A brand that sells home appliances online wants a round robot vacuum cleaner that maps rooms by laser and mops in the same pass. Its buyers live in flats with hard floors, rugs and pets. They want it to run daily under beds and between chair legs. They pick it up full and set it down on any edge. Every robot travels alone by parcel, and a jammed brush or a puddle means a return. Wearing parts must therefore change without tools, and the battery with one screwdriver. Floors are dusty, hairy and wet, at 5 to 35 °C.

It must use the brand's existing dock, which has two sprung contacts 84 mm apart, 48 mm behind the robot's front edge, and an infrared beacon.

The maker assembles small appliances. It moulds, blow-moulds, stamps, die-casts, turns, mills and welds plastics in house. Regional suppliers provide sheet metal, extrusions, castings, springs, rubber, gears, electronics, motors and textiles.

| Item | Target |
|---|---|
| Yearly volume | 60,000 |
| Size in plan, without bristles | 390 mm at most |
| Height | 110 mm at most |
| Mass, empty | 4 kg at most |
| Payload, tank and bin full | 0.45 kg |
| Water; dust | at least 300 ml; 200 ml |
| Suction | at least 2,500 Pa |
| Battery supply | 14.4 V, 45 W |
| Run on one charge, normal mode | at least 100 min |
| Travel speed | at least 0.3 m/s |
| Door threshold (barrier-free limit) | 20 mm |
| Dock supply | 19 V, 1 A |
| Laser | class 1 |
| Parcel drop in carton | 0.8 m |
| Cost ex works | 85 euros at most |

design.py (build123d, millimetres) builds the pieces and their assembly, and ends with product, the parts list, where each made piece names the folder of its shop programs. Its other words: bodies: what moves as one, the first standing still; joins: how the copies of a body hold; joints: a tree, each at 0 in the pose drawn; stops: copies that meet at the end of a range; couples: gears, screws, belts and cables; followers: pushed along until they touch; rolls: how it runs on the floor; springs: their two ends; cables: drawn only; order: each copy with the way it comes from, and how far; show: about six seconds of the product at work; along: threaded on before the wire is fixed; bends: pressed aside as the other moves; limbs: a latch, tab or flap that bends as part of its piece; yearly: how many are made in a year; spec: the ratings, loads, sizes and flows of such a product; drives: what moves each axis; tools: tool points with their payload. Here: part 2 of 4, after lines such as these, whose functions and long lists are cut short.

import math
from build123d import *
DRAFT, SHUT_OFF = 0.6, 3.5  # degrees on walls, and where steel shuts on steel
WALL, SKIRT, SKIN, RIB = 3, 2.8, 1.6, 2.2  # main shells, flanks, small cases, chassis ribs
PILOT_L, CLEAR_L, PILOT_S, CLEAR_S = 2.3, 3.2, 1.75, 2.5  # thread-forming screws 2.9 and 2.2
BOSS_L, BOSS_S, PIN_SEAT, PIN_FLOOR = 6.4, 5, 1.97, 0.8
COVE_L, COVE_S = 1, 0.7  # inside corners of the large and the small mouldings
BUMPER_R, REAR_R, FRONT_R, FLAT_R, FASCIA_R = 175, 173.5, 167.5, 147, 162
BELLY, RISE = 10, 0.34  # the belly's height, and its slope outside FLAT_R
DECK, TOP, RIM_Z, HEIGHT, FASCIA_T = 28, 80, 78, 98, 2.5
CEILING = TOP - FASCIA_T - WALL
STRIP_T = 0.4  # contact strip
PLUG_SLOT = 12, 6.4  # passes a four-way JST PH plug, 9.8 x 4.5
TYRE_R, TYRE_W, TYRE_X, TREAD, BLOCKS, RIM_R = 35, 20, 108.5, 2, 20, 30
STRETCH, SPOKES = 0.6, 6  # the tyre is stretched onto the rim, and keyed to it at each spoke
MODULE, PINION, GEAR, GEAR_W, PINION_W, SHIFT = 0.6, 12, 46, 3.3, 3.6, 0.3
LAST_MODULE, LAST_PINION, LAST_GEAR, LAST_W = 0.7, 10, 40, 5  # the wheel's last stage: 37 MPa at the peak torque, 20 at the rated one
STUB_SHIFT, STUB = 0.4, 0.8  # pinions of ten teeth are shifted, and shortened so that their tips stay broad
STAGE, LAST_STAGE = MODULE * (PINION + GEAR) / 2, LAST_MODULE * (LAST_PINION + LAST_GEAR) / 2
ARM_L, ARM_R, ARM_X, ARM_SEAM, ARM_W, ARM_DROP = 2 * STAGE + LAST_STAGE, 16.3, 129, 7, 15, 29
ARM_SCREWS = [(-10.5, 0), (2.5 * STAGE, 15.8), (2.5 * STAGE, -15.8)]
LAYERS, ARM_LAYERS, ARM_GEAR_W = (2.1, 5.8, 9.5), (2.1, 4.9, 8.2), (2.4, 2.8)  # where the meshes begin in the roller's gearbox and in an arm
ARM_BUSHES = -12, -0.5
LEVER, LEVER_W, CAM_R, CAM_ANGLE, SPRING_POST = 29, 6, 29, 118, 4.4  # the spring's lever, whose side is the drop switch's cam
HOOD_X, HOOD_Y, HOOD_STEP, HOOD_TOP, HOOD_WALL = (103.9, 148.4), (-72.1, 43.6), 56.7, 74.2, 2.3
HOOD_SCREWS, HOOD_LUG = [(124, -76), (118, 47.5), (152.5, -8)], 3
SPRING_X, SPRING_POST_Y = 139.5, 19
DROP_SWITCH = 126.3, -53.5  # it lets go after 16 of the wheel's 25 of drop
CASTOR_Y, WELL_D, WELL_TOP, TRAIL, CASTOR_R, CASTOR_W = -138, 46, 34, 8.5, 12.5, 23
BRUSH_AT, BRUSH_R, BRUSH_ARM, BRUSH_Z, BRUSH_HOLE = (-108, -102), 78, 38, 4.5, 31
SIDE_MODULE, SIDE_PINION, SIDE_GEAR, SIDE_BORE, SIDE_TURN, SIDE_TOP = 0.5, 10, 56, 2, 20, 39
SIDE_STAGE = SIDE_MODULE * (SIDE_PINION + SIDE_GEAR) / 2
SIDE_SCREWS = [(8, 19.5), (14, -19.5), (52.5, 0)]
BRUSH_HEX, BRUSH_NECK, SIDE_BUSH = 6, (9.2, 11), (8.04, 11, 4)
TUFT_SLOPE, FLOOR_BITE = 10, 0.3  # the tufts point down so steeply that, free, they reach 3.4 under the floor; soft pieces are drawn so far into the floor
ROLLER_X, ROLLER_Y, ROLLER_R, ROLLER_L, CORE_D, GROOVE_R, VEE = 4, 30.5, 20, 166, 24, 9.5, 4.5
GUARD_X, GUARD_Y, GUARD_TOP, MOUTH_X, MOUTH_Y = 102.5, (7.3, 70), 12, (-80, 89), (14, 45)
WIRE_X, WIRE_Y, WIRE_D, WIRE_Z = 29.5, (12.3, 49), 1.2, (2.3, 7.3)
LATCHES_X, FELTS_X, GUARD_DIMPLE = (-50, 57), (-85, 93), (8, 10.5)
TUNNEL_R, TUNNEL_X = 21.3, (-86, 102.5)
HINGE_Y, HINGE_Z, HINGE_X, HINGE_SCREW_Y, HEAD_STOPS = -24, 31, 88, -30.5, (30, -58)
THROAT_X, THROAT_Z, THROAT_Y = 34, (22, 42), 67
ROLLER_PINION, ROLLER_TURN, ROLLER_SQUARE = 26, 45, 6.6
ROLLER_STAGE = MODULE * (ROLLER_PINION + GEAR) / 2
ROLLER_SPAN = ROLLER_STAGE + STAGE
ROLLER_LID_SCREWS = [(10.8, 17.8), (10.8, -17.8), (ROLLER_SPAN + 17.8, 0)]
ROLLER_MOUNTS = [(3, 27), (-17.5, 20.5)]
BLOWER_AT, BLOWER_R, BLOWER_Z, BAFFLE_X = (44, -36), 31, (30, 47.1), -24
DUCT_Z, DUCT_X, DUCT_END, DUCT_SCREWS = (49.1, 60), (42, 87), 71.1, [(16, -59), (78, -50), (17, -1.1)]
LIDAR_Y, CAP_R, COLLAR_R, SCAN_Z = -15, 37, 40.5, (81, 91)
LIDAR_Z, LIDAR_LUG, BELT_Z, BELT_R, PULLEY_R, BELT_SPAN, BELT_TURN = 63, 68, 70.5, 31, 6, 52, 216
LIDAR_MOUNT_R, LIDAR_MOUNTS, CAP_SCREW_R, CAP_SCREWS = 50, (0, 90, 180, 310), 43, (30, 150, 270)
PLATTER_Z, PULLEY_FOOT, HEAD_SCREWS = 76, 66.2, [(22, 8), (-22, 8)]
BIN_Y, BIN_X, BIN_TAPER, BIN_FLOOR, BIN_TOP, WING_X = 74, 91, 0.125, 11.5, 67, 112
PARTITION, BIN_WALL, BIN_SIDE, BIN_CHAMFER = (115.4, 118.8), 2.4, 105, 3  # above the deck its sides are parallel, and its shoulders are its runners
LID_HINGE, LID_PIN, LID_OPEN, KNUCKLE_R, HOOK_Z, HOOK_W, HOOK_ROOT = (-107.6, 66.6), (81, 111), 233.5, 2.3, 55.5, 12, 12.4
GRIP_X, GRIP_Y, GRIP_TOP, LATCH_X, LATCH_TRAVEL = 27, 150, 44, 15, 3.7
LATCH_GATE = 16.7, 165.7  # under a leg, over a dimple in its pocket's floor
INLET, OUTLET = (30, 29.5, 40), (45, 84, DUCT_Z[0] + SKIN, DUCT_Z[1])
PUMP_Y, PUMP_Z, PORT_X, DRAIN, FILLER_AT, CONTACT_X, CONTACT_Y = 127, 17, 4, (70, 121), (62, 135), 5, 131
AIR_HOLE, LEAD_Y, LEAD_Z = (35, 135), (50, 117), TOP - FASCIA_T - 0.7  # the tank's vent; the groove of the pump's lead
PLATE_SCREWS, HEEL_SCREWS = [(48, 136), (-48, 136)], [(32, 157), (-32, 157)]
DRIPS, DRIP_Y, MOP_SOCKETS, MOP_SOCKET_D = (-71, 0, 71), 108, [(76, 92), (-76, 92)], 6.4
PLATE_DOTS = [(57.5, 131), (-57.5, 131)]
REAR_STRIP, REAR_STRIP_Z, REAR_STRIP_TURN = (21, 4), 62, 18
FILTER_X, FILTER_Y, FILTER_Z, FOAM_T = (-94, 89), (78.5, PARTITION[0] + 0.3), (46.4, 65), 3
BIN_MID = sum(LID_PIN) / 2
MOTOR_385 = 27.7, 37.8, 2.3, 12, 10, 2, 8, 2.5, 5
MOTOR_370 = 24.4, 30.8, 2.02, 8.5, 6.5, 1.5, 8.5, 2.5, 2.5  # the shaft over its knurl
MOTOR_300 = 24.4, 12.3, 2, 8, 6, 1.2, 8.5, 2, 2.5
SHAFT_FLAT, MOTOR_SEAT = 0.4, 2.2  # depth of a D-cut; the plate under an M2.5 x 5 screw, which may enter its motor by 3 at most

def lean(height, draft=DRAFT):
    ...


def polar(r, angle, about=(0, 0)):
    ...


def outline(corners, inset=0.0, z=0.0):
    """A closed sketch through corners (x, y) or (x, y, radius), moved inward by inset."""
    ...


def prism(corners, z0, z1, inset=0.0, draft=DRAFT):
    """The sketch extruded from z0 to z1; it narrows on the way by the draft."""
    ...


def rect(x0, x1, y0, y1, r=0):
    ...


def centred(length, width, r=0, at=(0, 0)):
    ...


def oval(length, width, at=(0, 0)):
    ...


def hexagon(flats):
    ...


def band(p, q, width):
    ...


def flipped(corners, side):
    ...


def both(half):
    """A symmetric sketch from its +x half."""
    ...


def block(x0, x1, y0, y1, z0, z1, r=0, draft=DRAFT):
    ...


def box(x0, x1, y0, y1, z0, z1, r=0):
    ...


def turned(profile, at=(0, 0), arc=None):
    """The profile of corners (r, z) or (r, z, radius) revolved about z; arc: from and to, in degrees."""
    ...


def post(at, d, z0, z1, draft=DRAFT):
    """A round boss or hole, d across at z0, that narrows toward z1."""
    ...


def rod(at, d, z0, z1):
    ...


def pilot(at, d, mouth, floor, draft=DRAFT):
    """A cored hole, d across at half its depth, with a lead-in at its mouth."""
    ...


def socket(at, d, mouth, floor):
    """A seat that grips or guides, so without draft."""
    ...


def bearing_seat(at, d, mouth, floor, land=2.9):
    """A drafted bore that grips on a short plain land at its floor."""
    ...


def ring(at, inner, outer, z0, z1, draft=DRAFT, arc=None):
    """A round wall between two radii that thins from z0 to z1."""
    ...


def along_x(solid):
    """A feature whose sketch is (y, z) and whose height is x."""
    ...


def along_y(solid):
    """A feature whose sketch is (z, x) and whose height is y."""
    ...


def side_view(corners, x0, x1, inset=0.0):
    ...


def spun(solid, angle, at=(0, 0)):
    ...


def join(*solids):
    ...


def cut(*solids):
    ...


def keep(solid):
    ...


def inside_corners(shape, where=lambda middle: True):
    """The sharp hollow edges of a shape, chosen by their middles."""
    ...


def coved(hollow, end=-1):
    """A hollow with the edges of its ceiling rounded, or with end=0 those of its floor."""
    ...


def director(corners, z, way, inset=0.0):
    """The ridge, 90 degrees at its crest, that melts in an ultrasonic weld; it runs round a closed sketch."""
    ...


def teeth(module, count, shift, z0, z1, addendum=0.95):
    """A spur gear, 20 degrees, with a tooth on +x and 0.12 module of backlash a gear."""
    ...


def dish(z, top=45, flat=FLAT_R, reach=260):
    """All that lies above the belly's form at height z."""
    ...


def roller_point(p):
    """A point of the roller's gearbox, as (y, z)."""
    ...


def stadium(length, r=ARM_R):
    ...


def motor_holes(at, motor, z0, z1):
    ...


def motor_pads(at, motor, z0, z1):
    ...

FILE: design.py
def make_arm_lid():
    ceiling = ARM_W - SKIN
    with BuildPart() as lid:
        join(prism(stadium(ARM_L), ARM_SEAM, ARM_W - 0.8), prism(stadium(ARM_L), ARM_W - 0.8, ARM_W, lean(ARM_W - 0.8 - ARM_SEAM), 40))
        cut(prism(stadium(ARM_L), ARM_SEAM - 1, ceiling, SKIN))
        fillet(inside_corners(lid.part), COVE_S)
        cut(post((ARM_L, 0), 2 * (ARM_R - SKIN) - 0.02, ARM_SEAM - 1, ceiling))  # the output gear runs right up to the corner
        join(*[post(p, 7, ARM_SEAM, ARM_W) for p in ARM_SCREWS[1:]], post(ARM_SCREWS[0], 7, ceiling + 0.5, ARM_SEAM), post((STAGE, 0), 5, ceiling + 0.5, ARM_LAYERS[2] + 0.1),
             *[post((k * STAGE, 0), 4.4, ARM_W - 0.5, ARM_W + 0.8) for k in (1, 2)], post((0, 0), 12, ARM_W - 0.5, ARM_W + 1.7), post((0, 0), 8, ARM_W, ARM_W + 5))  # trunnion
        cut(*[post(p, CLEAR_S + 0.1, ARM_SEAM + 5, 5) for p in ARM_SCREWS], *[post(p, 4.7, ARM_W + 1, ARM_SEAM + 4.5) for p in ARM_SCREWS],
            *[socket((k * STAGE, 0), PIN_SEAT, z, PIN_FLOOR + 14.1) for k, z in ((1, ARM_LAYERS[2] + 0.1), (2, ceiling))], post((0, 0), 4.6, ceiling - 1, ARM_W + 3.4))
        join(pinion_stop((0, 0), ceiling))
    return lid.part


def cluster(big, small):
    """A gear with its pinion on top, to run on a 2 mm pin. Each is module, teeth, shift, top and addendum."""
    module, count, shift, width, addendum = big
    with BuildPart() as gear:
        join(teeth(module, count, shift, 0, width, addendum))
        cut(ring((0, 0), 4.2, module * (count / 2 - 4), -0.1, width / 3, 10))
        join(teeth(*small[:3], width - 0.5, *small[3:]))
        cut(rod((0, 0), 2.1, -1, 10))
    return gear.part


def make_wheel_cluster_gear():
    return cluster((MODULE, GEAR, -SHIFT, ARM_GEAR_W[0], 0.95), (MODULE, PINION, SHIFT, ARM_LAYERS[2] - ARM_LAYERS[0] - 0.1, 0.95))


def make_wheel_second_gear():
    return cluster((MODULE, GEAR, -SHIFT, ARM_GEAR_W[1], 0.95), (LAST_MODULE, LAST_PINION, STUB_SHIFT, ARM_LAYERS[2] + LAST_W - ARM_LAYERS[1], STUB))


def dee(motor, z0, z1):
    """A bore that is pressed onto the motor's D-cut shaft."""
    d = motor[2] - 0.04
    return rod((0, 0), d, z0, z1) & box(-d, d / 2 - SHAFT_FLAT, -d, d, z0, z1)


def pinion_stop(at, ceiling):
    """A ring in the lid that keeps the pinion on its shaft."""
    return ring(at, 2.3, 3.7, ceiling + 0.5, LAYERS[0] + PINION_W + 0.4)


def pinion(module, count, shift, bore, addendum=0.95):
    with BuildPart() as gear:
        join(teeth(module, count, shift, 0, PINION_W, addendum))
        cut(bore)
    return gear.part


def make_motor_pinion():
    return pinion(MODULE, PINION, SHIFT, dee(MOTOR_385, -1, 5))


def make_wheel_output_gear():
    with BuildPart() as gear:
        join(teeth(LAST_MODULE, LAST_GEAR, -STUB_SHIFT, 0, LAST_W, 1))
        cut(rod((0, 0), 5.96, -1, 6), prism(hexagon(8.05), LAST_W - 2, 6, 0, 0), ring((0, 0), 6.5, 10.6, LAST_W + 0.1, 2.6, 10))
    return gear.part


AXLE = 4.96, -19.5, ARM_BUSHES[1] + 5.2, ARM_LAYERS[2] + LAST_W - 2, ARM_LAYERS[2] + LAST_W  # journal, tip, shoulder, head from and to
AXLE_SEAT, HUB_L = 4.5, 8.3  # the wheel's seat is stepped down, so that its knurl, 4.8 across, passes the bushes and the wheel stops on a shoulder

def axle_shank():
    d, tip, shoulder, head, _ = AXLE
    step = TYRE_X + HUB_L - ARM_X
    return [(0, tip), (AXLE_SEAT / 2 - 0.4, tip), (AXLE_SEAT / 2, tip + 0.6), (AXLE_SEAT / 2, step - 0.3), (d / 2, step), (d / 2, shoulder), (3, shoulder + 0.3), (3, head)]


def make_wheel_axle():
    head, end = AXLE[3:]
    with BuildPart() as axle:
        join(turned([*axle_shank(), (0, head)]), prism(hexagon(8), head, end, 0, 0))
    return axle.part


def make_wheel():
    with BuildPart() as wheel:
        join(turned([(0, 0), (RIM_R - 0.4, 0), (RIM_R, 0.5), (RIM_R + lean(TYRE_W), TYRE_W - 0.5), (RIM_R - 2.6, TYRE_W - 0.5), (RIM_R - 2.8, 2.8, 1), (5, 2.8, 1), (4.9, HUB_L), (0, HUB_L)]))
        join(*[spun(block(4, RIM_R - 1.5, -0.9, 0.9, 1, 7.5), 360 / SPOKES * k) for k in range(SPOKES)])
        cut(turned([(0, HUB_L + 1), (AXLE_SEAT / 2 + 0.25, HUB_L + 1), (AXLE_SEAT / 2 + 0.25, HUB_L), (AXLE_SEAT / 2 - 0.04, HUB_L - 0.35), (AXLE_SEAT / 2 - 0.04, -1), (0, -1)]),
            *[spun(block(RIM_R - 1.1, RIM_R + 2, -1.5, 1.5, -0.1, TYRE_W), 360 / SPOKES * k) for k in range(SPOKES)])
    return wheel.part


def make_tyre():
    half, pitch = TYRE_W / 2, 360 / BLOCKS
    lug = [polar(TYRE_R - TREAD - 1, -0.3 * pitch), polar(TYRE_R - 0.05, -0.25 * pitch), (TYRE_R, 0), polar(TYRE_R - 0.05, 0.25 * pitch), polar(TYRE_R - TREAD - 1, 0.3 * pitch)]
    with BuildPart() as tyre:
        join(turned([(RIM_R - STRETCH, 0), (TYRE_R - TREAD - 0.15, 0), (TYRE_R - TREAD, half), (TYRE_R - TREAD - 0.15, TYRE_W), (RIM_R - STRETCH + lean(TYRE_W), TYRE_W)]))
        join(*[spun(prism(lug, half, end), (k + row / 2) * pitch) for row, end in enumerate((0, TYRE_W)) for k in range(BLOCKS)],
             *[spun(block(RIM_R - 1, RIM_R + 1, -1.45, 1.45, 0, TYRE_W), 360 / SPOKES * k) for k in range(SPOKES)])
    return tyre.part


def hood_body(inset):
    (x0, x1), (y0, y1), foot = HOOD_X, HOOD_Y, DECK - 2 * bool(inset)
    arch = [(-46.6, 20), (46.6, 20), (46.6, 49.2), (19.2, HOOD_TOP, 12), (-19.2, HOOD_TOP, 12), (-46.6, 49.2)]
    low = prism([(x0, y0, 4), (x1, y0, 4), (x1, 26.6, 4), (x0, 26.6)], foot, HOOD_STEP - inset, inset)
    return low.fuse(block(x0 + inset, ARM_X + 3 - inset, -50, y1 - inset, foot, 80) & side_view(arch, 100, 140, inset))


def hood_notches():
    """For the arm's two journals and the saddles under them."""
    return [along_x(rod((-ARM_L, TYRE_R), 31.7, 100, 108)), block(100, 106.7, HOOD_Y[0] - 3, -ARM_L + 19.3, TYRE_R, DECK - 1, 0, -SHUT_OFF),
            along_x(rod((-ARM_L, TYRE_R), 8.2, 144, 150)), block(144, 150, -ARM_L - 7.3, -ARM_L + 7.3, TYRE_R, DECK - 1, 0, -SHUT_OFF)]


def make_left_wheel_housing():
    """It closes the arm's journals, stops the arm both ways and carries spring and drop switch."""
    drop = math.radians(ARM_DROP)
    stop = -ARM_L + (HOOD_STEP - TYRE_R) * math.tan(drop) + LEVER_W / 2 / math.cos(drop)
    lugs = [centred(8, 11, 3, (HOOD_SCREWS[0][0], HOOD_SCREWS[0][1] + 1.5)), centred(8, 11, 3, (HOOD_SCREWS[1][0], HOOD_SCREWS[1][1] - 1.5)), centred(11, 8, 3, (HOOD_SCREWS[2][0] - 1.5, HOOD_SCREWS[2][1]))]
    with BuildPart() as hood:
        join(hood_body(0), *[prism(lug, DECK, DECK + HOOD_LUG, 0, 0) for lug in lugs])
        cut(hood_body(HOOD_WALL))
        fillet(inside_corners(hood.part, lambda p: p.Z > DECK + HOOD_LUG + 1), COVE_L)
        join(post((SPRING_X, SPRING_POST_Y), SPRING_POST + 0.1, HOOD_STEP - 1, TYRE_R + LEVER + 4), prism(centred(1.6, 5.5, 0, (SPRING_X, SPRING_POST_Y + 4)), HOOD_STEP - 1, TYRE_R + LEVER - 1.5),
             *[rod((DROP_SWITCH[0], DROP_SWITCH[1] + s * 3.25), 1.95, HOOD_STEP - 1, HOOD_STEP + 3) for s in (1, -1)])
        cut(*[rod(p, CLEAR_L, 20, 35) for p in HOOD_SCREWS], box(ARM_X + 3.4, ARM_X + ARM_W - 1, polar(CAM_R + 1.5, CAM_ANGLE)[0] - ARM_L, stop, 50, 60), *hood_notches())
    return hood.part


def make_right_wheel_housing():
    return mirror(make_left_wheel_housing(), Plane.YZ)


# ======================================================================== castor
def castor_bowl(inset):
    return turned([(0, 8.5 + inset), (16.5 - inset, 8.5 + inset, 9 - inset), (18.5 - inset, 31 + inset), (0, 31 + inset)])


def castor_pin_hole(reach=18):
    return along_x(rod((TRAIL, CASTOR_R), 3.2, -reach, reach))


def make_castor_cup():
    cheeks = [(-16.4, -6.4, 8), (16.4, -6.4, 8), (16.4, TRAIL + 5.5, 2), (-16.4, TRAIL + 5.5, 2)]
    with BuildPart() as cup:
        join(castor_bowl(0))
        cut(castor_bowl(1.7))
        join(prism(cheeks, 8.6, 29.6), post((0, 0), 9, 28, WELL_TOP - 0.05))
        cut(block(-14.5, 14.5, -4.7, 30, 7, 27, 5.5), socket((0, 0), 5.08, WELL_TOP - 0.05, 26), post((0, 0), 5.86, 26.9, 27.6, 30), castor_pin_hole())
        join(*[block(s * (CASTOR_W / 2 + 0.3), s * 15, TRAIL - 0.8, TRAIL + 0.8, 27.5, CASTOR_R + 4) for s in (1, -1)])  # keep the roller central
    return cup.part


def make_castor_roller():
    half = CASTOR_W / 2
    with BuildPart() as roller:
        join(turned([(1.47, -2.9), (1.6, -half), (CASTOR_R - 2.2, -half, 1), (CASTOR_R + 0.2, 0, 9), (CASTOR_R - 2.2, half, 1), (1.6, half), (1.47, 2.9)]))
        cut(*[turned([(3.2, s * 12), (8.8, s * 12), (8.65, s, COVE_L), (3.4, s, COVE_L)]) for s in (1, -1)])
    return roller.part


STEM = 4.98, 25.3, WELL_TOP + 10.2, 8, 1.8  # shank, tip, underside of the head, head across and high
CASTOR_RING = 3.5, 1, 27  # bore, thickness and height of the O-ring over which the cup clicks


def make_castor_stem():
    d, tip, neck, head, high = STEM
    with BuildPart() as stem:
        join(turned([(0, tip), (d / 2 - 0.4, tip), (d / 2, tip + 0.6), (d / 2, neck), (head / 2, neck), (head / 2, neck + high, 0.4), (0, neck + high)]))
        cut(ring((0, 0), CASTOR_RING[0] / 2 + 0.02, 3, CASTOR_RING[2] - 0.6, CASTOR_RING[2] + 0.6, 0))
    return stem.part


def make_castor_ring():
    bore, thick, z = CASTOR_RING
    with BuildPart() as loop:
        join(turned(rect(bore / 2, bore / 2 + thick, z - thick / 2, z + thick / 2, 0.45 * thick)))  # narrow flats part its round faces
    return loop.part


# ======================================================================== side brush
def make_side_gear_case():
    with BuildPart() as case:
        join(prism(stadium(2 * SIDE_STAGE), SIDE_TOP, DECK), *[post(p, 7, SIDE_TOP, DECK) for p in SIDE_SCREWS], post((0, 0), 15, DECK + 1, 20))
        cut(prism(stadium(2 * SIDE_STAGE), SIDE_TOP + 1, DECK + SKIN, SKIN - 0.2), bearing_seat((0, 0), SIDE_BUSH[1] - 0.05, DECK + SKIN, DECK + SKIN - SIDE_BUSH[2]), pilot((0, 0), 8.3, DECK, 19), rod((SIDE_STAGE, 0), PIN_SEAT, DECK - 1, 35), *[post(p, CLEAR_L + 0.3, DECK - 1, SIDE_TOP + 1) for p in SIDE_SCREWS])
    return case.part


def make_side_gear_lid():
    top = SIDE_TOP + SKIN
    with BuildPart() as lid:
        join(prism(stadium(2 * SIDE_STAGE), SIDE_TOP, top, 0, 0), *[rod(p, 7, SIDE_TOP, top) for p in SIDE_SCREWS], post((SIDE_STAGE, 0), 5, top - 0.5, 37), post((SIDE_STAGE, 0), 4.4, top - 0.5, top + 0.5),
             post((0, 0), 4.2, top - 0.5, 33.1), rod((0, 0), 3.25, 34, 31), *motor_pads((2 * SIDE_STAGE, 0), MOTOR_370, top - 0.5, top - MOTOR_SEAT), ring((0, 0), ARM_R - 2.8, ARM_R - 1.55, top - 0.5, SIDE_TOP - 1.5, arc=(100, 260)))
        cut(*motor_holes((2 * SIDE_STAGE, 0), MOTOR_370, 38, 45), *[rod(p, CLEAR_L, 20, 45) for p in SIDE_SCREWS], socket((SIDE_STAGE, 0), PIN_SEAT, 37, DECK + 12.2))
    return lid.part


def make_side_pinion():
    return pinion(SIDE_MODULE, SIDE_PINION, STUB_SHIFT, rod((0, 0), SIDE_BORE, -1, 5), STUB)


def make_side_cluster_gear():
    return cluster((SIDE_MODULE, SIDE_GEAR, -STUB_SHIFT, 3.2, 1), (SIDE_MODULE, SIDE_PINION, STUB_SHIFT, 6.9, STUB))


def brush_neck(reach=4):
    """The groove round the shaft into which the brush clicks."""
    (low, high), r = BRUSH_NECK, BRUSH_HEX / 2 - 0.4
    return turned([(r, low + 0.4), (r + 1, low - 0.6), (reach, low - 0.6), (reach, high + 0.2), (r, high)])


def make_side_output_gear():
    foot = DECK + SKIN + 0.1
    with BuildPart() as gear:
        join(teeth(SIDE_MODULE, SIDE_GEAR, -STUB_SHIFT, foot, foot + 3.3, 1), rod((0, 0), SIDE_BUSH[0] - 0.06, foot + 1, foot - 2.9), post((0, 0), SIDE_BUSH[0] - 0.06, foot - 2.9, 14),
             prism(hexagon(BRUSH_HEX), 14.5, 7.5), prism(hexagon(BRUSH_HEX), 7.5, 7, lean(7), 40))
        cut(rod((0, 0), 3.35, foot + 4, foot + 0.5), post((0, 0), 3.2, foot + 1, 9), ring((0, 0), 5.5, 11.5, foot + 3.4, foot + 2, 10), brush_neck())
    return gear.part


def tuft_root():
    return box(BRUSH_ARM - 7, BRUSH_ARM + 1, -1.7, 1.7, BRUSH_Z - 1.1, BRUSH_Z + 1.1)


def make_side_brush():
    with BuildPart() as brush:
        join(turned([(0, 4), (12.5, 4, 7), (14, 13.5), (0, 13.5)]))
        cut(turned([(5.2, 6), (10.9, 6, 5), (12.3, 14), (5, 14)]), prism(hexagon(BRUSH_HEX + 0.15), 14, 6.5))
        nib = [(BRUSH_HEX / 2 + 0.2, BRUSH_NECK[0] - 0.3), (BRUSH_HEX / 2 - 0.36, BRUSH_NECK[0] + 0.45), (BRUSH_HEX / 2 - 0.36, BRUSH_NECK[0] + 0.8), (BRUSH_HEX / 2 + 0.2, BRUSH_NECK[1])]
        join(*[side_view(flipped(nib, s), -0.8, 0.8) for s in (1, -1)])  # the hexagon slides; two nibs hold it with about 20 N
        join(*[spun(block(start, BRUSH_ARM, -2.7, 2.7, BRUSH_Z, BRUSH_Z + way, 0, 5), 120 * k) for k in range(3) for start, way in ((11, 2.1), (5, -2.1))])
        cut(*[spun(tuft_root(), 120 * k) for k in range(3)])
    return brush.part


def make_brush_tuft():
    """As it stands: the floor bends the tips up."""
    with BuildPart() as tuft:
        join(tuft_root())
        for k in range(-2, 3):
            level = 0.95 - FLOOR_BITE + 0.5 * (k % 2)
            root, tip = Vector(BRUSH_ARM + 0.5, 0.5 * k, BRUSH_Z), Vector(BRUSH_R, 1.65 * k, level)
            knee = root + (tip - root) * ((BRUSH_Z - level) / math.tan(math.radians(TUFT_SLOPE)) / (tip.X - root.X))
            knee = Vector(knee.X, knee.Y, level)
            join(Solid.make_loft([Wire.make_circle(r, Plane(at, (0, 1, 0), (1, 0, 0))) for at, r in ((root, 0.65), (knee, 0.85), (tip, 0.95))], ruled=True))
    return tuft.part


# ======================================================================== main roller
def tunnel(r, x0, x1, foot):
    lip = lean(ROLLER_R - foot, 1)
    vault = (r - 0.4) / math.tan(math.atan2(ROLLER_R + r - foot, lip + 0.4) / 2)  # its two halves meet at the crown
    arch = [(ROLLER_Y - r - lip, foot), (ROLLER_Y + r + lip, foot), (ROLLER_Y + r - 0.4, ROLLER_R + r, vault), (ROLLER_Y - r + 0.4, ROLLER_R + r, vault)]
    return side_view(arch, x0 - 1, x1 + 1) & block(x0, x1, -10, 70, foot, 50)


def throat_core(reach=THROAT_Y + 1):
    """The air way from the roller's tunnel to the container."""
    corners = rect(THROAT_Z[0] + 1.8, THROAT_Z[1] - 1.8, 2 - THROAT_X, THROAT_X - 2, 2)
    return along_y(prism(corners, reach, ROLLER_Y + 4, -lean(reach - THROAT_Y)))


def roller_mount_holes(reach=90):
    return [along_x(rod(roller_point(p), PILOT_L, -reach, TUNNEL_X[0] + 8.6)) for p in ROLLER_MOUNTS]


def guard_tab_slots(reach=0):
    return [box(x - 4.5, x + 4.5, reach, 10.2, GUARD_TOP + 1.5, GUARD_TOP + 4) for x in LATCHES_X]


def head_arm(side):
    return flipped([(78.5, HINGE_Y - 2.5), (85.2, HINGE_Y - 2.5), (85.2, 14), (64, 14), (64, 2), (78.5, HINGE_Y + 2)], side)


def boss_notch(reach=1):
    """In the end wall, for the gearbox's bearing boss."""
    return side_view([(ROLLER_Y - 7.4, 10), (ROLLER_Y + 7.4, 10), (ROLLER_Y + 7.1, ROLLER_R + 7.2, 7.1), (ROLLER_Y - 7.1, ROLLER_R + 7.2, 7.1)], TUNNEL_X[0] - reach, TUNNEL_X[0] + 4)


def make_roller_housing():
    """It floats on two trunnions."""
    x0, x1 = TUNNEL_X
    (ya, za), (yb, zb) = [roller_point(p) for p in ROLLER_MOUNTS]
    front, rear = ROLLER_Y - TUNNEL_R - 2.65, ROLLER_Y + TUNNEL_R + 2.6
    with BuildPart() as housing:
        join(tunnel(TUNNEL_R + 2, x0, x1, GUARD_TOP), tunnel(TUNNEL_R + 2.3, -63, 63, GUARD_TOP), block(-THROAT_X, THROAT_X, ROLLER_Y + 3, THROAT_Y, *THROAT_Z),
             side_view([(rear - 4, THROAT_Z[0]), (rear + 0.2, THROAT_Z[0]), (rear, GUARD_TOP), (rear - 4, GUARD_TOP)], -THROAT_X, THROAT_X),
             *[box(a, b, ROLLER_Y + TUNNEL_R + 1, GUARD_Y[1], GUARD_TOP, GUARD_TOP + 2) for a, b in ((x0 + 0.1, -38), (38, x1 - 0.1))],
             block(x0 + 0.05, x0 + 10, ya - 3.1, ya + 3.1, 30, za + 3), block(x0 + 0.05, x0 + 10, yb - 5, yb + 3.1, GUARD_TOP + 1, zb + 3))
        fillet(inside_corners(housing.part, lambda p: abs(p.Z - GUARD_TOP - 2) < 0.1 and p.Y > ROLLER_Y and abs(p.X) < 90 and p.X > x0 + 10), COVE_S)
        for s in (1, -1):
            join(prism(head_arm(s), HINGE_Z - 1.5, HINGE_Z + 1.9, 0, 0), along_x(rod((HINGE_Y, HINGE_Z), 4.4, s * 79, s * (HINGE_X + 3))),
                 side_view([(front - 0.3, HINGE_Z - 1), (13, HINGE_Z - 1), (13, GUARD_TOP), (front, GUARD_TOP)], s * 64, s * 85.2))
        cut(tunnel(TUNNEL_R, x0 + 2, x1 - 1.7, GUARD_TOP - 1))
        join(block(90, 94, 0, 60, 45, ROLLER_R).cut(along_x(rod((ROLLER_Y, ROLLER_R), 32.2, 80, 100)), block(85, 99, ROLLER_Y - 5.2, ROLLER_Y + 5.2, 30, ROLLER_R + 19.6)) & tunnel(TUNNEL_R + 1, 80, 100, GUARD_TOP))  # the idle cap's saddle
        fillet(inside_corners(housing.part, lambda p: p.Z > ROLLER_R and abs(math.hypot(p.Y - ROLLER_Y, p.Z - ROLLER_R) - TUNNEL_R) < 0.3), COVE_L)
        cut(block(x0 + 2, x0 + 8.2, yb - 3.2, yb + 1.4, GUARD_TOP - 1, zb - 2.9), throat_core(), *roller_mount_holes(), *guard_tab_slots(), *[box(x - 7, x + 7, 59.4, 66.3, 10, 16) for x in LATCHES_X], boss_notch())
    return housing.part


def make_hinge_clamp():
    with BuildPart() as clamp:
        with BuildSketch():
            with Locations((0, 3.7)):
                RectangleRounded(5.6, 14, 2)
            Circle(CLEAR_L / 2, mode=Mode.SUBTRACT)
        extrude(amount=2)
    return clamp.part


BELLOWS = (54.8, 0.35, 1.5), (THROAT_Y, 0.22, 1.4), (BIN_Y - 1.6, 2.5, 0.7), (BIN_Y - 1.2, 2.5, 1.3), (BIN_Y + 2.3, -3.4, 1.2)  # y, the bore's grip on the throat, wall


def bellows_form(share):
    """The air way and a share of the wall round it."""
    throat = rect(*THROAT_Z, -THROAT_X, THROAT_X, 0.5)
    return Solid.make_loft([outline(throat, grip - share * wall, y) for y, grip, wall in BELLOWS], ruled=True)


def make_bellows():
    """A boot of 50 Shore A stretched over the throat. The container folds its shallow lip back by 2 about a thin neck, so that it seals and the head still floats."""
    with BuildPart() as boot:
        join(bellows_form(1))
        cut(bellows_form(0))
    return boot.part


ROLLER_CASE = 9, 14.6  # seam and height


def make_roller_gear_case():
    seam = ROLLER_CASE[0]
    with BuildPart() as case:
        join(prism(stadium(ROLLER_SPAN), seam, 0), *[post(p, BOSS_S + 1, seam, 0) for p in ROLLER_LID_SCREWS], post((0, 0), 14, 1, -2.4),
             *[prism(band((0, 0), p, 8), 0, 2, 0, 0) for p in ROLLER_MOUNTS], *[rod(p, 8, 0, 2) for p in ROLLER_MOUNTS])
        cut(prism(stadium(ROLLER_SPAN), seam + 1, 1.8, SKIN))
        join(post((0, 0), 13.6, 1, LAYERS[1] - 0.1), *motor_pads((ROLLER_SPAN, 0), MOTOR_385, 1, MOTOR_SEAT))
        cut(*motor_holes((ROLLER_SPAN, 0), MOTOR_385, -1, 3), pilot((0, 0), 10.18, LAYERS[1] - 0.1, -3), rod((ROLLER_STAGE, 0), PIN_SEAT, -1, 3),
            *[pilot(p, PILOT_S, seam, 1.2) for p in ROLLER_LID_SCREWS], *[rod(p, CLEAR_L, -1, 3) for p in ROLLER_MOUNTS])
    return case.part


def make_roller_gear_lid():
    seam, top = ROLLER_CASE
    with BuildPart() as lid:
        join(prism(stadium(ROLLER_SPAN), seam, top), *[rod(p, BOSS_S + 1, seam, seam + 2.5) for p in ROLLER_LID_SCREWS])
        cut(prism(stadium(ROLLER_SPAN), seam - 1, top - SKIN, SKIN), *[rod(p, CLEAR_S, 5, 20) for p in ROLLER_LID_SCREWS], *[post(p, 4.7, top + 1, seam + 2.5) for p in ROLLER_LID_SCREWS])
        join(post((ROLLER_STAGE, 0), 5, top - 1, LAYERS[2]), post((ROLLER_STAGE, 0), 4.4, top - 0.5, top + 0.6), ring((0, 0), 3, 4.6, top - 1, LAYERS[2] - 0.2), pinion_stop((ROLLER_SPAN, 0), top - SKIN))
        cut(socket((ROLLER_STAGE, 0), PIN_SEAT, LAYERS[2], 14.3))
    return lid.part


def make_roller_cluster_gear():
    with BuildPart() as gear:
        join(cluster((MODULE, GEAR, -SHIFT, GEAR_W, 0.95), (MODULE, ROLLER_PINION, 0, 2 * GEAR_W + 0.5, 0.95)))
        cut(ring((0, 0), 2.8, 5.4, 2 * GEAR_W + 1, 3, 2))
    return gear.part


def make_roller_output_gear():
    square = centred(ROLLER_SQUARE, ROLLER_SQUARE, 0.6)
    with BuildPart() as gear:
        join(teeth(MODULE, GEAR, 0, LAYERS[1], LAYERS[1] + GEAR_W), post((0, 0), 10.05, LAYERS[1] + 1, -4.2), prism(square, -4, -8.8), prism(square, -8.8, -9.5, 0.05, 30))
        cut(post((0, 0), 4.2, 10, -7.5), ring((0, 0), 6.5, 11.5, LAYERS[1] + GEAR_W + 0.1, LAYERS[1] + 2, 10))
    return gear.part


def chevron(width, half=ROLLER_L / 2 - 0.5):
    """A row of the roller, seen from outside."""
    return [(-half, width / 2 - VEE), (0, VEE + width / 2), (half, width / 2 - VEE), (half, -VEE - width / 2), (0, VEE - width / 2), (-half, -VEE - width / 2)]


def row_groove(reach=CORE_D / 2 + 1):
    return prism(chevron(2), GROOVE_R, reach, 0, 0)


def core_bore(side, reach=ROLLER_L / 2 + 1):
    return along_x(post((0, 0), 17.6 + 2 * lean(reach - ROLLER_L / 2), side * reach, side))


def make_roller_core():
    with BuildPart() as core:
        Cylinder(CORE_D / 2, ROLLER_L, rotation=(0, 90, 0))
        cut(core_bore(1), core_bore(-1), *[Rot(90 * k, 0, 0) * row_groove() for k in range(4)])
    return core.part


def row(notches):
    with BuildPart() as strip:
        join(prism(chevron(2), GROOVE_R, CORE_D / 2, 0.06, 0), prism(chevron(2), CORE_D / 2, ROLLER_R + 1, 0.06, 2.5))  # the root leaves a line for glue in its groove
        keep(along_x(rod((0, 0), 2 * ROLLER_R, -100, 100)))
        cut(*[block(s * WIRE_X - 1.6, s * WIRE_X + 1.6, -10, 10, 25, 16.3) for s in (1, -1)], *notches)
    return strip.part


def make_roller_blade():
    return row([])


def make_bristle_row():
    return row([box(x - 0.4, x + 0.4, -10, 10, 13, 25) for x in range(-78, 79, 4)])


def plug(flange, hole):
    with BuildPart() as end:
        join(rod((0, 0), 30, 0, flange), turned([(0, 0.5), (8.83, 0.5), (8.76, -7.4), (8.3, -8), (0, -8)]))
        cut(ring((0, 0), 5.4, 7.2, -8.1, -0.2, 1), hole)
    return end.part


def make_roller_drive_plug():
    return plug(2.5, prism(centred(ROLLER_SQUARE + 0.2, ROLLER_SQUARE + 0.2, 0.5), 3, -9))


def make_roller_idle_plug():
    with BuildPart() as end:
        join(rod((0, 0), 30, 0, 1.7), turned([(0, 0.5), (8.83, 0.5), (8.75, -7.4), (8.3, -8), (0, -8)]))
        cut(ring((0, 0), 4.4, 7.2, -8.1, -0.2, 1), bearing_seat((0, 0), 4.95, -8, 1.75))
    return end.part


def make_roller_cap():
    with BuildPart() as cap:
        join(post((0, 0), 32, 0, 6), block(-5, 5, 14.5, 19.4, 0, 5))  # the key that stops it turning
        cut(ring((0, 0), 6.4, 14.3, 6.1, 1.6, 1))
        fillet(inside_corners(cap.part, lambda p: p.Z < 2), COVE_S)
        cut(socket((0, 0), 8.95, 0, 5))
    return cap.part


def guard_body(inset):
    """The guard's underside; with inset, the room above it."""
    (y0, y1), top = GUARD_Y, GUARD_TOP + 2 * inset
    middle = [(y0, top), (y0, 9.4), (MOUTH_Y[0] + 3, 3), (51, 3), (51, 6), (y1, 9.5), (y1, top)]
    skid = [(y0, top), (y0, 9.4), (13.5, 9.4), (20.5, 1.7, 15), (42, 1.7, 18), (66, 8.6), (y1, 9.5), (y1, top)]
    ends = ((-GUARD_X, MOUTH_X[0]), (MOUTH_X[1], GUARD_X))
    skids = [side_view(skid, a - 1, b + 1, inset) & block(a + inset, b - inset, 0, 80, top, 0) for a, b in ends]
    across = side_view(middle, MOUTH_X[0] - 5, MOUTH_X[1] + 5, inset) & side_view(skid, -GUARD_X, GUARD_X, inset)
    return side_view(middle, MOUTH_X[0] + inset, MOUTH_X[1] - inset, inset).fuse(across, *skids).clean()


def guard_relief():
    """It lets the guard swing 25 degrees about its front hooks, where they come free."""
    y = GUARD_Y[0]
    return side_view([(y - 1, GUARD_TOP - 1.5), (y + 2, GUARD_TOP), (y + 2, GUARD_TOP + 1), (y - 1, GUARD_TOP + 1)], -GUARD_X - 1, GUARD_X + 1)


def spring_span(x):
    """A latch's spring tapers, so that its core shuts on leaning faces."""
    return block(x - 6, x + 6, 55, 70, 7.9, 23, 0, SHUT_OFF)


def make_roller_guard():
    fin = [(GUARD_Y[0] + 0.3, 10), (GUARD_Y[0] + 0.3, 9), (21.5, 3.3), (21.5, 10)]  # a ramp on both edges of each skid
    with BuildPart() as guard:
        join(guard_body(0), *[side_view(fin, x - 1, x + 1) & block(x - 0.6, x + 0.6, 0, 30, 10, 0) for x in (0.9 - GUARD_X, MOUTH_X[0] - 0.9, MOUTH_X[1] + 0.9, GUARD_X - 0.9)])
        cut(guard_body(1.5), box(*MOUTH_X, *MOUTH_Y, -1, 15), *[box(x - 9, x + 9, 61, 75, 0, 15) for x in LATCHES_X], *[box(x - 4.2, x + 4.2, 0, 9.4, 0, 15) for x in LATCHES_X],
            along_x(rod((ROLLER_Y, ROLLER_R), 32.2, MOUTH_X[1] - 1, 95.1)), guard_relief(), post(GUARD_DIMPLE, 1.8, 3, 7.6))
        join(block(MOUTH_X[0] - 1, MOUTH_X[1] + 1, 52.1, 53.6, 7, GUARD_TOP), block(95.05, 97, ROLLER_Y - 5, ROLLER_Y + 5, 2.8, 30), block(96, 99.5, ROLLER_Y - 0.9, ROLLER_Y + 0.9, 2.8, 26),
             box(91, 92.5, ROLLER_Y - 3, ROLLER_Y + 3, 2.8, 3.85),  # seals to the housing; locks the idle cap
             block(TUNNEL_X[0] + 0.2, TUNNEL_X[0] + 1.8, GUARD_Y[0] + 2.2, GUARD_Y[1], 1, GUARD_TOP) & guard_body(0.9))  # the overhanging skid bears on the housing's end wall
        fillet(inside_corners(guard.part, lambda p: abs(p.X) < 20 and abs(p.Y - 53.6) < 0.1), COVE_S)
        for x in LATCHES_X:
            inboard = math.copysign(1, -x)
            cut(*[side_view([(58.5, 5), (71, 5), (71, 10.1), (58.7, 7.85)], x + s * 8.5, x + s * far) for s, far in ((inboard, 16), (-inboard, 11))])  # the finger's recess round the latch
            spring = [(60, 8), (61.1, 8), (61.25, 20.9, 1), (64.85, 20.9, 1), (65, 8), (66.1, 8), (66.2, 14.1), (67.1, 14.1), (67.1, 14.6), (66.1, 17), (66, 22, 2), (60.15, 22, 2)]
            tab = [(9.4, 8.6), (10.4, 8.6), (10.3, 15.5), (9.4, 15.5), (8.35, 14.1), (8.35, 13.6), (9.3, 13.6)]
            join(side_view(spring, x - 6, x + 6) & spring_span(x), side_view(tab, x - 4, x + 4))
        for s in (1, -1):
            join(post((ROLLER_X + s * WIRE_X, WIRE_Y[1]), 3.4, 3.5, WIRE_Z[1] + 0.2))
            cut(*[rod((ROLLER_X + s * WIRE_X, y), WIRE_D + 0.06, 0, 12) for y in WIRE_Y], post((ROLLER_X + s * WIRE_X, WIRE_Y[1]), 2.4, 2.9, 3.9, 30))
    return guard.part


WIRE_BEND = 1.5


def make_guard_wire():
    (y0, y1), (low, high) = WIRE_Y, WIRE_Z
    with BuildPart() as wire:
        with BuildLine(Plane.YZ):
            FilletPolyline((y0, high), (y0, low), (y1, low), (y1, high), radius=WIRE_BEND)
        with BuildSketch(Plane.XY.offset(high)):
            with Locations((0, y0)):
                Circle(WIRE_D / 2)
        sweep()
    return wire.part


def pad(corners, thickness, *holes):
    """A flat piece cut from sheet."""
    with BuildPart() as piece:
        join(prism(corners, 0, thickness, 0, 0))
        if holes:
            cut(*[prism(hole, -1, thickness + 1, 0, 0) for hole in holes])
    return piece.part


def make_scraper_lip():
    return pad(centred(MOUTH_X[1] - MOUTH_X[0] - 2, 5.4), 1)


def make_guard_felt():
    return pad(centred(6, 12, 0.5), 1)


# ======================================================================== air way
def duct_outline():
    x, y = BLOWER_AT
    return [(x - 25, y - 25, 24), (x + 25, y - 25, 22), (DUCT_X[1], 35, 60), (DUCT_X[1], DUCT_END), (DUCT_X[0], DUCT_END), (DUCT_X[0], 35, 60), (x - 25, y + 12, 24)]


def duct_mouth():
    return block(DUCT_X[0] + SKIN + 0.1, DUCT_X[1] - SKIN - 0.1, DUCT_END - 5, DUCT_END + 5, DUCT_Z[1] + 1, DUCT_Z[0] + SKIN, 0, SHUT_OFF)


def make_suction_duct():
    low, high = DUCT_Z
    with BuildPart() as duct:
        join(prism(duct_outline(), high, low), *[prism(band(BLOWER_AT, p, 8), low, low + 2, 0, 0) for p in DUCT_SCREWS], *[rod(p, 8, low, low + 2) for p in DUCT_SCREWS])
        cut(prism(duct_outline(), high + 1, low + SKIN, SKIN))
        fillet(inside_corners(duct.part, lambda p: abs(p.Z - low - SKIN) < 0.1 and p.Y < DUCT_END - 2), COVE_S)
        cut(duct_mouth(), rod(BLOWER_AT, 26, 40, 55), *[rod(p, CLEAR_L, 40, 55) for p in DUCT_SCREWS])
    return duct.part


def make_duct_lid():
    with BuildPart() as lid:
        join(prism(duct_outline(), DUCT_Z[1], DUCT_Z[1] + SKIN, 0, 0), prism(duct_outline(), DUCT_Z[1] + 0.5, DUCT_Z[1] - 1.2, SKIN + 0.15, 0))
        cut(prism(duct_outline(), DUCT_Z[1] - 2, DUCT_Z[1], SKIN + 1.35, 0), box(DUCT_X[0], DUCT_X[1], DUCT_END - 6, DUCT_END + 1, DUCT_Z[1] - 2, DUCT_Z[1]))
        join(block(*DUCT_X, DUCT_END - SKIN, DUCT_END, DUCT_Z[1] + SKIN, DUCT_Z[1] + 4.6),  # backs the gasket
             director(duct_outline(), DUCT_Z[1], -1, SKIN / 2).cut(box(DUCT_X[0] + 1.5, DUCT_X[1] - 1.5, DUCT_END - 6, DUCT_END + 1, DUCT_Z[1] - 2, DUCT_Z[1] + 1)))
    return lid.part


def make_duct_gasket():
    """Soft foam of 3/16 inch: it is squeezed by 1.8 at the container's stops, and by 1.3 on its latch."""
    width, high = OUTLET[1] - OUTLET[0], OUTLET[3] - OUTLET[2] - 0.3
    return pad(centred(width + 10.2, high + 10.2, 2), 4.76, centred(width, high, 1))


def make_blower_gasket():
    return pad(oval(48, 48), 3, oval(34, 34))


def make_exhaust_foam():
    return pad(centred(22.8, 18, 1), 8)


def make_battery_pad():
    return pad(centred(50, 16, 2), 2)


# ======================================================================== LiDAR
def lidar_motor_at():
    return polar(BELT_SPAN, BELT_TURN)

def make_lidar_base():
    floor, motor = LIDAR_Z + SKIN, lidar_motor_at()
    lugs = [(LIDAR_MOUNT_R, a, 3, CLEAR_L) for a in LIDAR_MOUNTS] + [(CAP_SCREW_R, a, 2, CLEAR_S) for a in CAP_SCREWS]  # radius, angle, thickness, hole
    lobe = lambda z0, z1, inset: spun(prism(rect(0, BELT_SPAN + 14, -14, 14, 14), z0, z1, inset), BELT_TURN)
    with BuildPart() as base:
        join(post((0, 0), 72, LIDAR_LUG, LIDAR_Z), lobe(LIDAR_LUG, LIDAR_Z, 0), *[spun(prism([(30, -6.5), (r + 3.5, -3.2, 3), (r + 3.5, 3.2, 3), (30, 6.5)], LIDAR_LUG - t, LIDAR_LUG, 0, 0), a) for r, a, t, _ in lugs])
        cut(post((0, 0), 72 - 2 * SKIN, LIDAR_LUG + 1, floor), lobe(LIDAR_LUG + 1, floor, SKIN))
        join(ring((0, 0), 14.4, 17.8, floor - 0.5, 73))  # bearing seat
        fillet(inside_corners(base.part, lambda p: abs(p.Z - floor) < 0.1 and math.hypot(p.X, p.Y) > 16), COVE_S)
        join(*[ring((0, 0), 23.4, 24.6, floor - 0.5, floor + 2.9, arc=(24 * k, 24 * k + (12 if k else 6))) for k in range(15)])  # the angle ring with its narrow index tooth
        cut(bearing_seat((0, 0), 32.14, 73, 66), post((0, 0), 30, 66.1, floor, 10), prism(centred(*PLUG_SLOT[::-1], 2), 60, 70, 0, 0), *[rod(polar(r, a), d, 60, 70) for r, a, _, d in lugs],
            *[spun(hole, BELT_TURN) for hole in motor_holes((BELT_SPAN, 0), MOTOR_300, 60, 70)])
    return base.part


def belt_groove(r, reach=3):
    flare = 1.05 + (reach + 1) / 20
    return turned([(r - 1, BELT_Z - 1.05, 0.95), (r + reach, BELT_Z - flare), (r + reach, BELT_Z + flare), (r - 1, BELT_Z + 1.05, 0.95)])


def make_lidar_rotor():
    with BuildPart() as rotor:
        join(turned([(8.2, 66.2), (9.6, 66.2), (9.87, 66.7), (9.93, 70.1), (9.93, 73), (11.3, 73), (11.6, PLATTER_Z - SKIN), (BELT_R - 2.5, PLATTER_Z - SKIN), (BELT_R - 2.4, BELT_Z - 2.2),
                     (BELT_R + 1, BELT_Z - 2.2), (BELT_R + 1, BELT_Z + 2.2), (BELT_R - 0.6, BELT_Z + 2.6), (BELT_R - 0.7, PLATTER_Z), (8.4, PLATTER_Z)]))
        cut(belt_groove(BELT_R), box(-3.2, 3.2, 20.3, 27.7, 70, 80), *[rod(p, CLEAR_S, 70, 80) for p in HEAD_SCREWS])
    return rotor.part


def hood_windows(reach=35):
    return [along_y(rod((86, x), d, -reach, -20)) for x, d in ((-9, 9), (11, 6))]


def make_lidar_hood():
    top = HEIGHT - 4
    with BuildPart() as hood:
        join(turned([(0, PLATTER_Z), (BELT_R - 0.8, PLATTER_Z), (BELT_R - 1.1, top, 2), (0, top)]))
        cut(post((0, 0), 2 * BELT_R - 4.8, PLATTER_Z - 1, top - 1.4))
        join(*[post(p, BOSS_S - 0.4, top - 1, PLATTER_Z + 1.2) for p in HEAD_SCREWS])
        fillet(inside_corners(hood.part), COVE_S)
        cut(*hood_windows(), *[pilot(p, PILOT_S, PLATTER_Z + 1.2, PLATTER_Z + 9) for p in HEAD_SCREWS])
    return hood.part


def make_lidar_pulley():
    with BuildPart() as pulley:
        join(turned([(0, PULLEY_FOOT), (2.8, PULLEY_FOOT), (2.8, BELT_Z - 2.1), (PULLEY_R + 1, BELT_Z - 2.1), (PULLEY_R + 1, BELT_Z + 2.1), (0, BELT_Z + 2.1)]))
        cut(belt_groove(PULLEY_R), dee(MOTOR_300, 60, 80))
    return pulley.part


def make_turret_cap():
    low, high = SCAN_Z
    bosses = [polar(CAP_SCREW_R, a) for a in CAP_SCREWS]
    with BuildPart() as cap:
        join(turned([(0, HEIGHT - 2.3), (CAP_R - 2.1, HEIGHT - 2.3, 1), (CAP_R - 2, high), (CAP_R, high), (CAP_R - 0.15, HEIGHT - 1.6), (CAP_R - 1.8, HEIGHT), (CAP_R - 2.8, HEIGHT), (CAP_R - 2.9, HEIGHT - 0.5), (0, HEIGHT - 0.5)]),
             turned([(CAP_R + 0.5, CEILING - 2), (COLLAR_R, CEILING - 2), (COLLAR_R - 0.1, low - 0.6), (COLLAR_R - 1, low), (CAP_R + 0.4, low)]))
        for angle in (0, 90, 180):  # three posts, slim so that the beam is hardly shaded, each backed by a rib against knocks
            join(spun(along_y(prism([(low - 6, CAP_R - 1.2), (low - 6, COLLAR_R - 1.4), (low + 0.5, COLLAR_R - 1.6), (high + 1, CAP_R - 0.2), (high + 1, CAP_R - 1.7)], -1.5, 1.5, 0, 0)), angle),
                 spun(block(CAP_R - 4.2, CAP_R - 0.8, -1.9, 1.9, HEIGHT - 2, low - 6), angle))
        join(*[post(p, BOSS_S, CEILING - 0.2, LIDAR_LUG) for p in bosses], *[spun(box(COLLAR_R - 1, CAP_SCREW_R, -2.2, 2.2, CEILING - 2, CEILING - 0.2), a) for a in CAP_SCREWS])
        cut(*[pilot(p, PILOT_S, LIDAR_LUG, CEILING - 1.4) for p in bosses])
    return cap.part


def make_turret_disc():
    return pad(oval(2 * CAP_R - 6, 2 * CAP_R - 6), 0.5)


# ======================================================================== container and mop
def bin_plan(half, front=BIN_Y, r=3):
    return both([(half, front, r), (half + 110 * BIN_TAPER, front + 110)])


def bin_upper():
    return rect(-BIN_SIDE, BIN_SIDE, BIN_Y, BIN_Y + 110, 5)


def bin_round(inset, top):
    r = REAR_R - 0.4 - inset
    low = r - lean(BIN_TOP - 20)
    return turned([(0, BIN_FLOOR + inset), (FLAT_R, BIN_FLOOR + inset), (low, BIN_FLOOR + inset + (low - FLAT_R) * RISE), (r + lean(top - BIN_TOP), top), (0, top)])


def bin_ports(reach=70):
    x0, x1, z0, z1 = OUTLET
    return [along_y(prism(corners, reach, BIN_Y + BIN_WALL + 1.2, 0, 0)) for corners in (rect(INLET[1], INLET[2], -INLET[0], INLET[0], 2), rect(z0, z1, x0, x1, 2))]


def strip_place(side):
    """On the rear face, with z inward."""
    return Rot(0, 0, -side * REAR_STRIP_TURN) * Plane((0, REAR_R + 1.7, REAR_STRIP_Z), (1, 0, 0), (0, -1, 0)).location


def pump_well():
    return rect(-10.5, 10.5, PUMP_Y - 9.2, PUMP_Y + 9.6, 2)


def bin_room(inset, top, step):
    return coved(prism(bin_upper(), top, DECK + step, inset), 0).fuse(prism(bin_plan(BIN_X + 0.55, r=5), top, 5, inset)) & bin_round(inset, top)


def hinge_bore(reach=BIN_Y):
    return along_y(rod(LID_HINGE[::-1], 2, reach, LID_PIN[1] + 1))


def catch_pad(x, side, top):
    """A pad on a wall, under which one of the lid's hooks catches."""
    return block(x - side, x + side * 0.8, BIN_MID - HOOK_W / 2, BIN_MID + HOOK_W / 2, top, HOOK_Z)


def latch_slot(reach=185):
    return block(-LATCH_X - 0.3, LATCH_X + 0.3, 165, reach, BIN_TOP + 1, GRIP_TOP + 2)


def make_container():
    inner, top, dry = BIN_FLOOR + BIN_WALL, BIN_TOP, pump_well()
    ports, (hx, hz), front = [(s * PORT_X, PUMP_Y) for s in (1, -1)], LID_HINGE, BIN_Y + lean(BIN_TOP - DECK)
    lug = [(top, 1 - BIN_SIDE), (top, hx + 2), (hz + KNUCKLE_R, hx + 1.6), (hz + KNUCKLE_R, hx - KNUCKLE_R, 2), (hz - KNUCKLE_R, hx - KNUCKLE_R + 0.1, 2), (hz - KNUCKLE_R, 1 - BIN_SIDE)]
    with BuildPart() as tub:
        wings = turned([(REAR_R - 2.4, 20.5), (REAR_R + 1, 20.5), (REAR_R + 1, top), (REAR_R - 2.9, top)], arc=(40, 140))
        join(prism(bin_upper(), top, DECK), prism(bin_plan(BIN_X + 0.1, front), DECK, 5), *[wings & block(s * (BIN_X + 5), s * WING_X, 100, 180, top + 1, 15) for s in (1, -1)])
        keep(bin_round(0, top))
        fillet(inside_corners(tub.part, lambda p: p.Y > 130 and p.Z > DECK + 5), COVE_L)
        cut(bin_room(BIN_WALL, top + 1, BIN_WALL), *[side_view([(front - 1, DECK - 1), (front + BIN_CHAMFER + 1, DECK - 1), (front - 1, DECK + BIN_CHAMFER + 1)], s * (BIN_X + 1), s * WING_X) for s in (1, -1)])
        # partition, the pump's dry well, grip and latch pocket
        inside = bin_room(1, top, 1)
        join(*[solid & inside for solid in (block(-110, 110, *PARTITION, 10, top), prism(dry, 10, top, -2.3), block(-GRIP_X - 2, GRIP_X + 2, GRIP_Y - 2, 180, 10, GRIP_TOP + 2, 3),
                                            block(-20.2, 20.2, 159.4, 180, GRIP_TOP, top))])
        cut(prism(dry, top + 1, inner))
        fillet(inside_corners(tub.part, inside.is_inside), COVE_L)
        join(*[solid & inside for solid in (*[post(p, BOSS_S + 0.6, 10, 19) for p in PLATE_SCREWS], *[post(p, BOSS_S + 0.6, 10, 25) for p in HEEL_SCREWS],
                                            *[block(math.copysign(GRIP_X + 1, x), x, y - 2.5, y + 2.5, 10, 24.6) for x, y in HEEL_SCREWS], *[post(p, MOP_SOCKET_D + 5.6, 10, inner + 2.4) for p in MOP_SOCKETS])],
             *[block(s * 81.2, s * 82.8, 125, 150, 21, 5) & dish(BIN_FLOOR - 1.6, 0) - dish(BIN_FLOOR + 1) for s in (1, -1)],  # ribs and a bead on its underside
             *[ring((0, 0), REAR_R - 3.6, REAR_R - 1.4, 20.6, 18.2, 3, arc) for arc in ((55, 77), (103, 125))])
        cut(coved(block(-GRIP_X, GRIP_X, GRIP_Y, 185, 5, GRIP_TOP, 2)), block(-18.3, 18.3, 161.4, 170, top + 1, GRIP_TOP + 2), latch_slot(), post(LATCH_GATE, 2.5, GRIP_TOP + 3, GRIP_TOP + 1.4),
            *bin_ports(), *[post(p, MOP_SOCKET_D + 2, BIN_FLOOR - 1, inner + 0.4) for p in MOP_SOCKETS])
        join(*[post(p, 6.2, inner - 0.5, PUMP_Z) for p in ports], *[block(s * 8.55, s * 11, PUMP_Y - 0.8, PUMP_Y + 0.8, inner - 0.5, PUMP_Z + 8) for s in (1, -1)],
             post((0, 166), 4, GRIP_TOP + 1, GRIP_TOP + 4.2), *[post(p, BOSS_S + 0.6, 18, 15) for p in HEEL_SCREWS], *[post(p, 1.8, BIN_FLOOR + 0.5, BIN_FLOOR - 1.8) for p in PLATE_DOTS],
             *[strip_place(s) * strip_bar() for s in (1, -1)], catch_pad(BIN_SIDE, 1, top),
             *[along_y(prism(lug, y, y + 5, 0, 0)) & block(-120, -100, y, y + 5, top + 3, 55) for y in (LID_PIN[0], LID_PIN[1] - 5)])  # the lid's hinge
        cut(*[pilot(p, 3.2, PUMP_Z, BIN_FLOOR - 0.5) for p in ports], rod(DRAIN, 2.4, 5, 25), *[pilot(p, PILOT_S, BIN_FLOOR, 17.5) for p in PLATE_SCREWS], *[pilot(p, PILOT_S, 15, 23.3) for p in HEEL_SCREWS], hinge_bore())
    return tub.part


def strip_bar():
    half = REAR_STRIP[0] / 2 - STRIP_T - 0.06
    return along_y(prism([(STRIP_T, -half, 0.5), (3.3, -half), (3.3, half), (STRIP_T, half, 0.5)], -2, 2, 0, 0))


def filler_recess():
    """The plug's seat, with room for a fingernail beside it."""
    return oval(23.6, 17.6, (FILLER_AT[0] - 3, FILLER_AT[1]))


def tank_seam():
    """The middle of the walls round the water: past the pump's well, along the partition, the sides and the rear, and round the latch."""
    r, x, y, (a, b) = REAR_R - 0.4 - BIN_WALL / 2, BIN_SIDE - BIN_WALL / 2, sum(PARTITION) / 2, (19.15, 160.5)
    start, end = (math.degrees(math.acos(v / r)) for v in (x, a))
    apex = polar(r / math.cos(math.radians(end - start) / 2), (start + end) / 2)
    return both([(11.35, PUMP_Y + 10.45), (11.35, y), (x, y), polar(r, start), (*apex, r - 5), polar(r, end), (a, b)])


def make_tank_top():
    low, high, split = BIN_TOP, BIN_TOP + 2, PARTITION[0] + 0.8
    plan = both([(BIN_SIDE, split), (BIN_SIDE, 134.4), (WING_X, 129), (WING_X, 180)])
    with BuildPart() as top:
        join(rod((0, 0), 2 * REAR_R - 0.8, low, high) & prism(plan, low, high, 0, 0), prism(filler_recess(), low + 1, low - 2.6, -1.7), director(tank_seam(), low, -1),
             *[ring((0, 0), REAR_R - BIN_WALL - 1.8, REAR_R - BIN_WALL - 0.55, low + 1, low - 1.5, arc=a) for a in ((57, 81), (99, 123))], *[block(s * 22, s * 96, PARTITION[1] - 0.4, PARTITION[1] + 0.8, low + 1, low - 1.5) for s in (1, -1)])
        cut(box(-LATCH_X - 0.3, LATCH_X + 0.3, 161.6, 180, 60, 75), prism(filler_recess(), low, 75, 0, 0), rod(FILLER_AT, 12, 60, 75), rod(AIR_HOLE, 2, 60, 75), *[rod((s * CONTACT_X, CONTACT_Y), 2.92, 60, 75) for s in (1, -1)])
    return top.part


def make_filler_plug():
    with BuildPart() as bung:
        join(turned([(0, 1.8), (8.4, 1.8), (8.4, 0), (6.35, 0), (6.35, -3), (5.4, -4), (4.2, -4), (4.2, 0.2), (0, 0.2)]))
    return bung.part


def lid_hooks():
    """Each hook's pad face and side: two hold the filter, and one is the catch."""
    return (FILTER_X[0] - 0.8, -1), (FILTER_X[1] + 0.8, 1), (BIN_SIDE + 0.8, 1)


def hook_span(face):
    """A hook tapers, so that its core shuts on leaning faces."""
    return block(face - 4, face + 4, BIN_MID - HOOK_ROOT / 2, BIN_MID + HOOK_ROOT / 2, BIN_TOP + 2, HOOK_Z - 3, 0, SHUT_OFF)


def make_bin_lid():
    """It carries the filter, and swings right round until it lies on the mop's edge, so the bin's whole mouth is free."""
    low, high, (hx, hz), (y0, y1) = BIN_TOP, BIN_TOP + 2, LID_HINGE, (BIN_MID - HOOK_ROOT / 2, BIN_MID + HOOK_ROOT / 2)
    ear = [(low, 2 - BIN_SIDE), (high, 2 - BIN_SIDE), (high, hx - KNUCKLE_R, 2.2), (hz - KNUCKLE_R, hx - KNUCKLE_R, 2.2), (hz - KNUCKLE_R, hx + KNUCKLE_R, 2.2), (low, hx + KNUCKLE_R)]
    hook = [(high, 0.2), (HOOK_Z - 0.05, 0), (HOOK_Z - 0.2, -0.7), (HOOK_Z - 0.6, -0.7), (HOOK_Z - 2.6, 0.4), (HOOK_Z - 2.6, 1.4), (high, 1.7)]  # z, and x from the pad's face
    with BuildPart() as lid:
        join(prism([(-BIN_SIDE, BIN_Y, 5), (BIN_SIDE, BIN_Y, 5), (BIN_SIDE, PARTITION[0] + 0.5), (-BIN_SIDE, PARTITION[0] + 0.5)], low, high, 0, 0), box(BIN_SIDE - 1, BIN_SIDE + 3.6, y0 - 2.8, y1 + 2.8, low, high),
             *[along_y(prism(ear, y, y + 5, 0, 0)) & block(-120, -100, y, y + 5, high, 55) for y in (LID_PIN[0] + 5.3, LID_PIN[1] - 10.3)])
        cut(side_view([(BIN_Y - 1, low + 0.6), (BIN_Y + 3, high + 0.2), (BIN_Y - 1, high + 0.2)], -BIN_SIDE, BIN_SIDE), lid_bore(),  # lead-in under the frame's ribs
            box(-7, 7, PARTITION[0] - 0.2, PARTITION[1], low - 1, high + 1, 0.5),  # room for the vestige of the tank top's gate
            *[box(face - side * 1.6, face + side * 0.25, y0, y1, low - 1, high + 1) for face, side in lid_hooks()])  # windows that form the barbs
        join(*[along_y(prism([(z, face + side * (x + 0.05)) for z, x in hook], y0, y1, 0, 0)) & hook_span(face) for face, side in lid_hooks()])
    return lid.part


def lid_bore(reach=BIN_Y):
    return along_y(rod(LID_HINGE[::-1], 2.2, reach, LID_PIN[1]))


def make_bin_gasket():
    """It plugs the bin's mouth, and seals on the filter frame's rim."""
    half, (x0, x1), (y0, y1) = BIN_SIDE - BIN_WALL + 0.8, FILTER_X, FILTER_Y
    return pad(rect(-half, half, BIN_Y + BIN_WALL - 0.8, PARTITION[0] + 1.4, 3), 3, rect(x0 + 3, x1 - 3, y0 + 2.2, y1 - 2.2, 1),
               *[centred(3, HOOK_W, 0.5, (face + side * 1.7, BIN_MID)) for face, side in lid_hooks()[:2]])
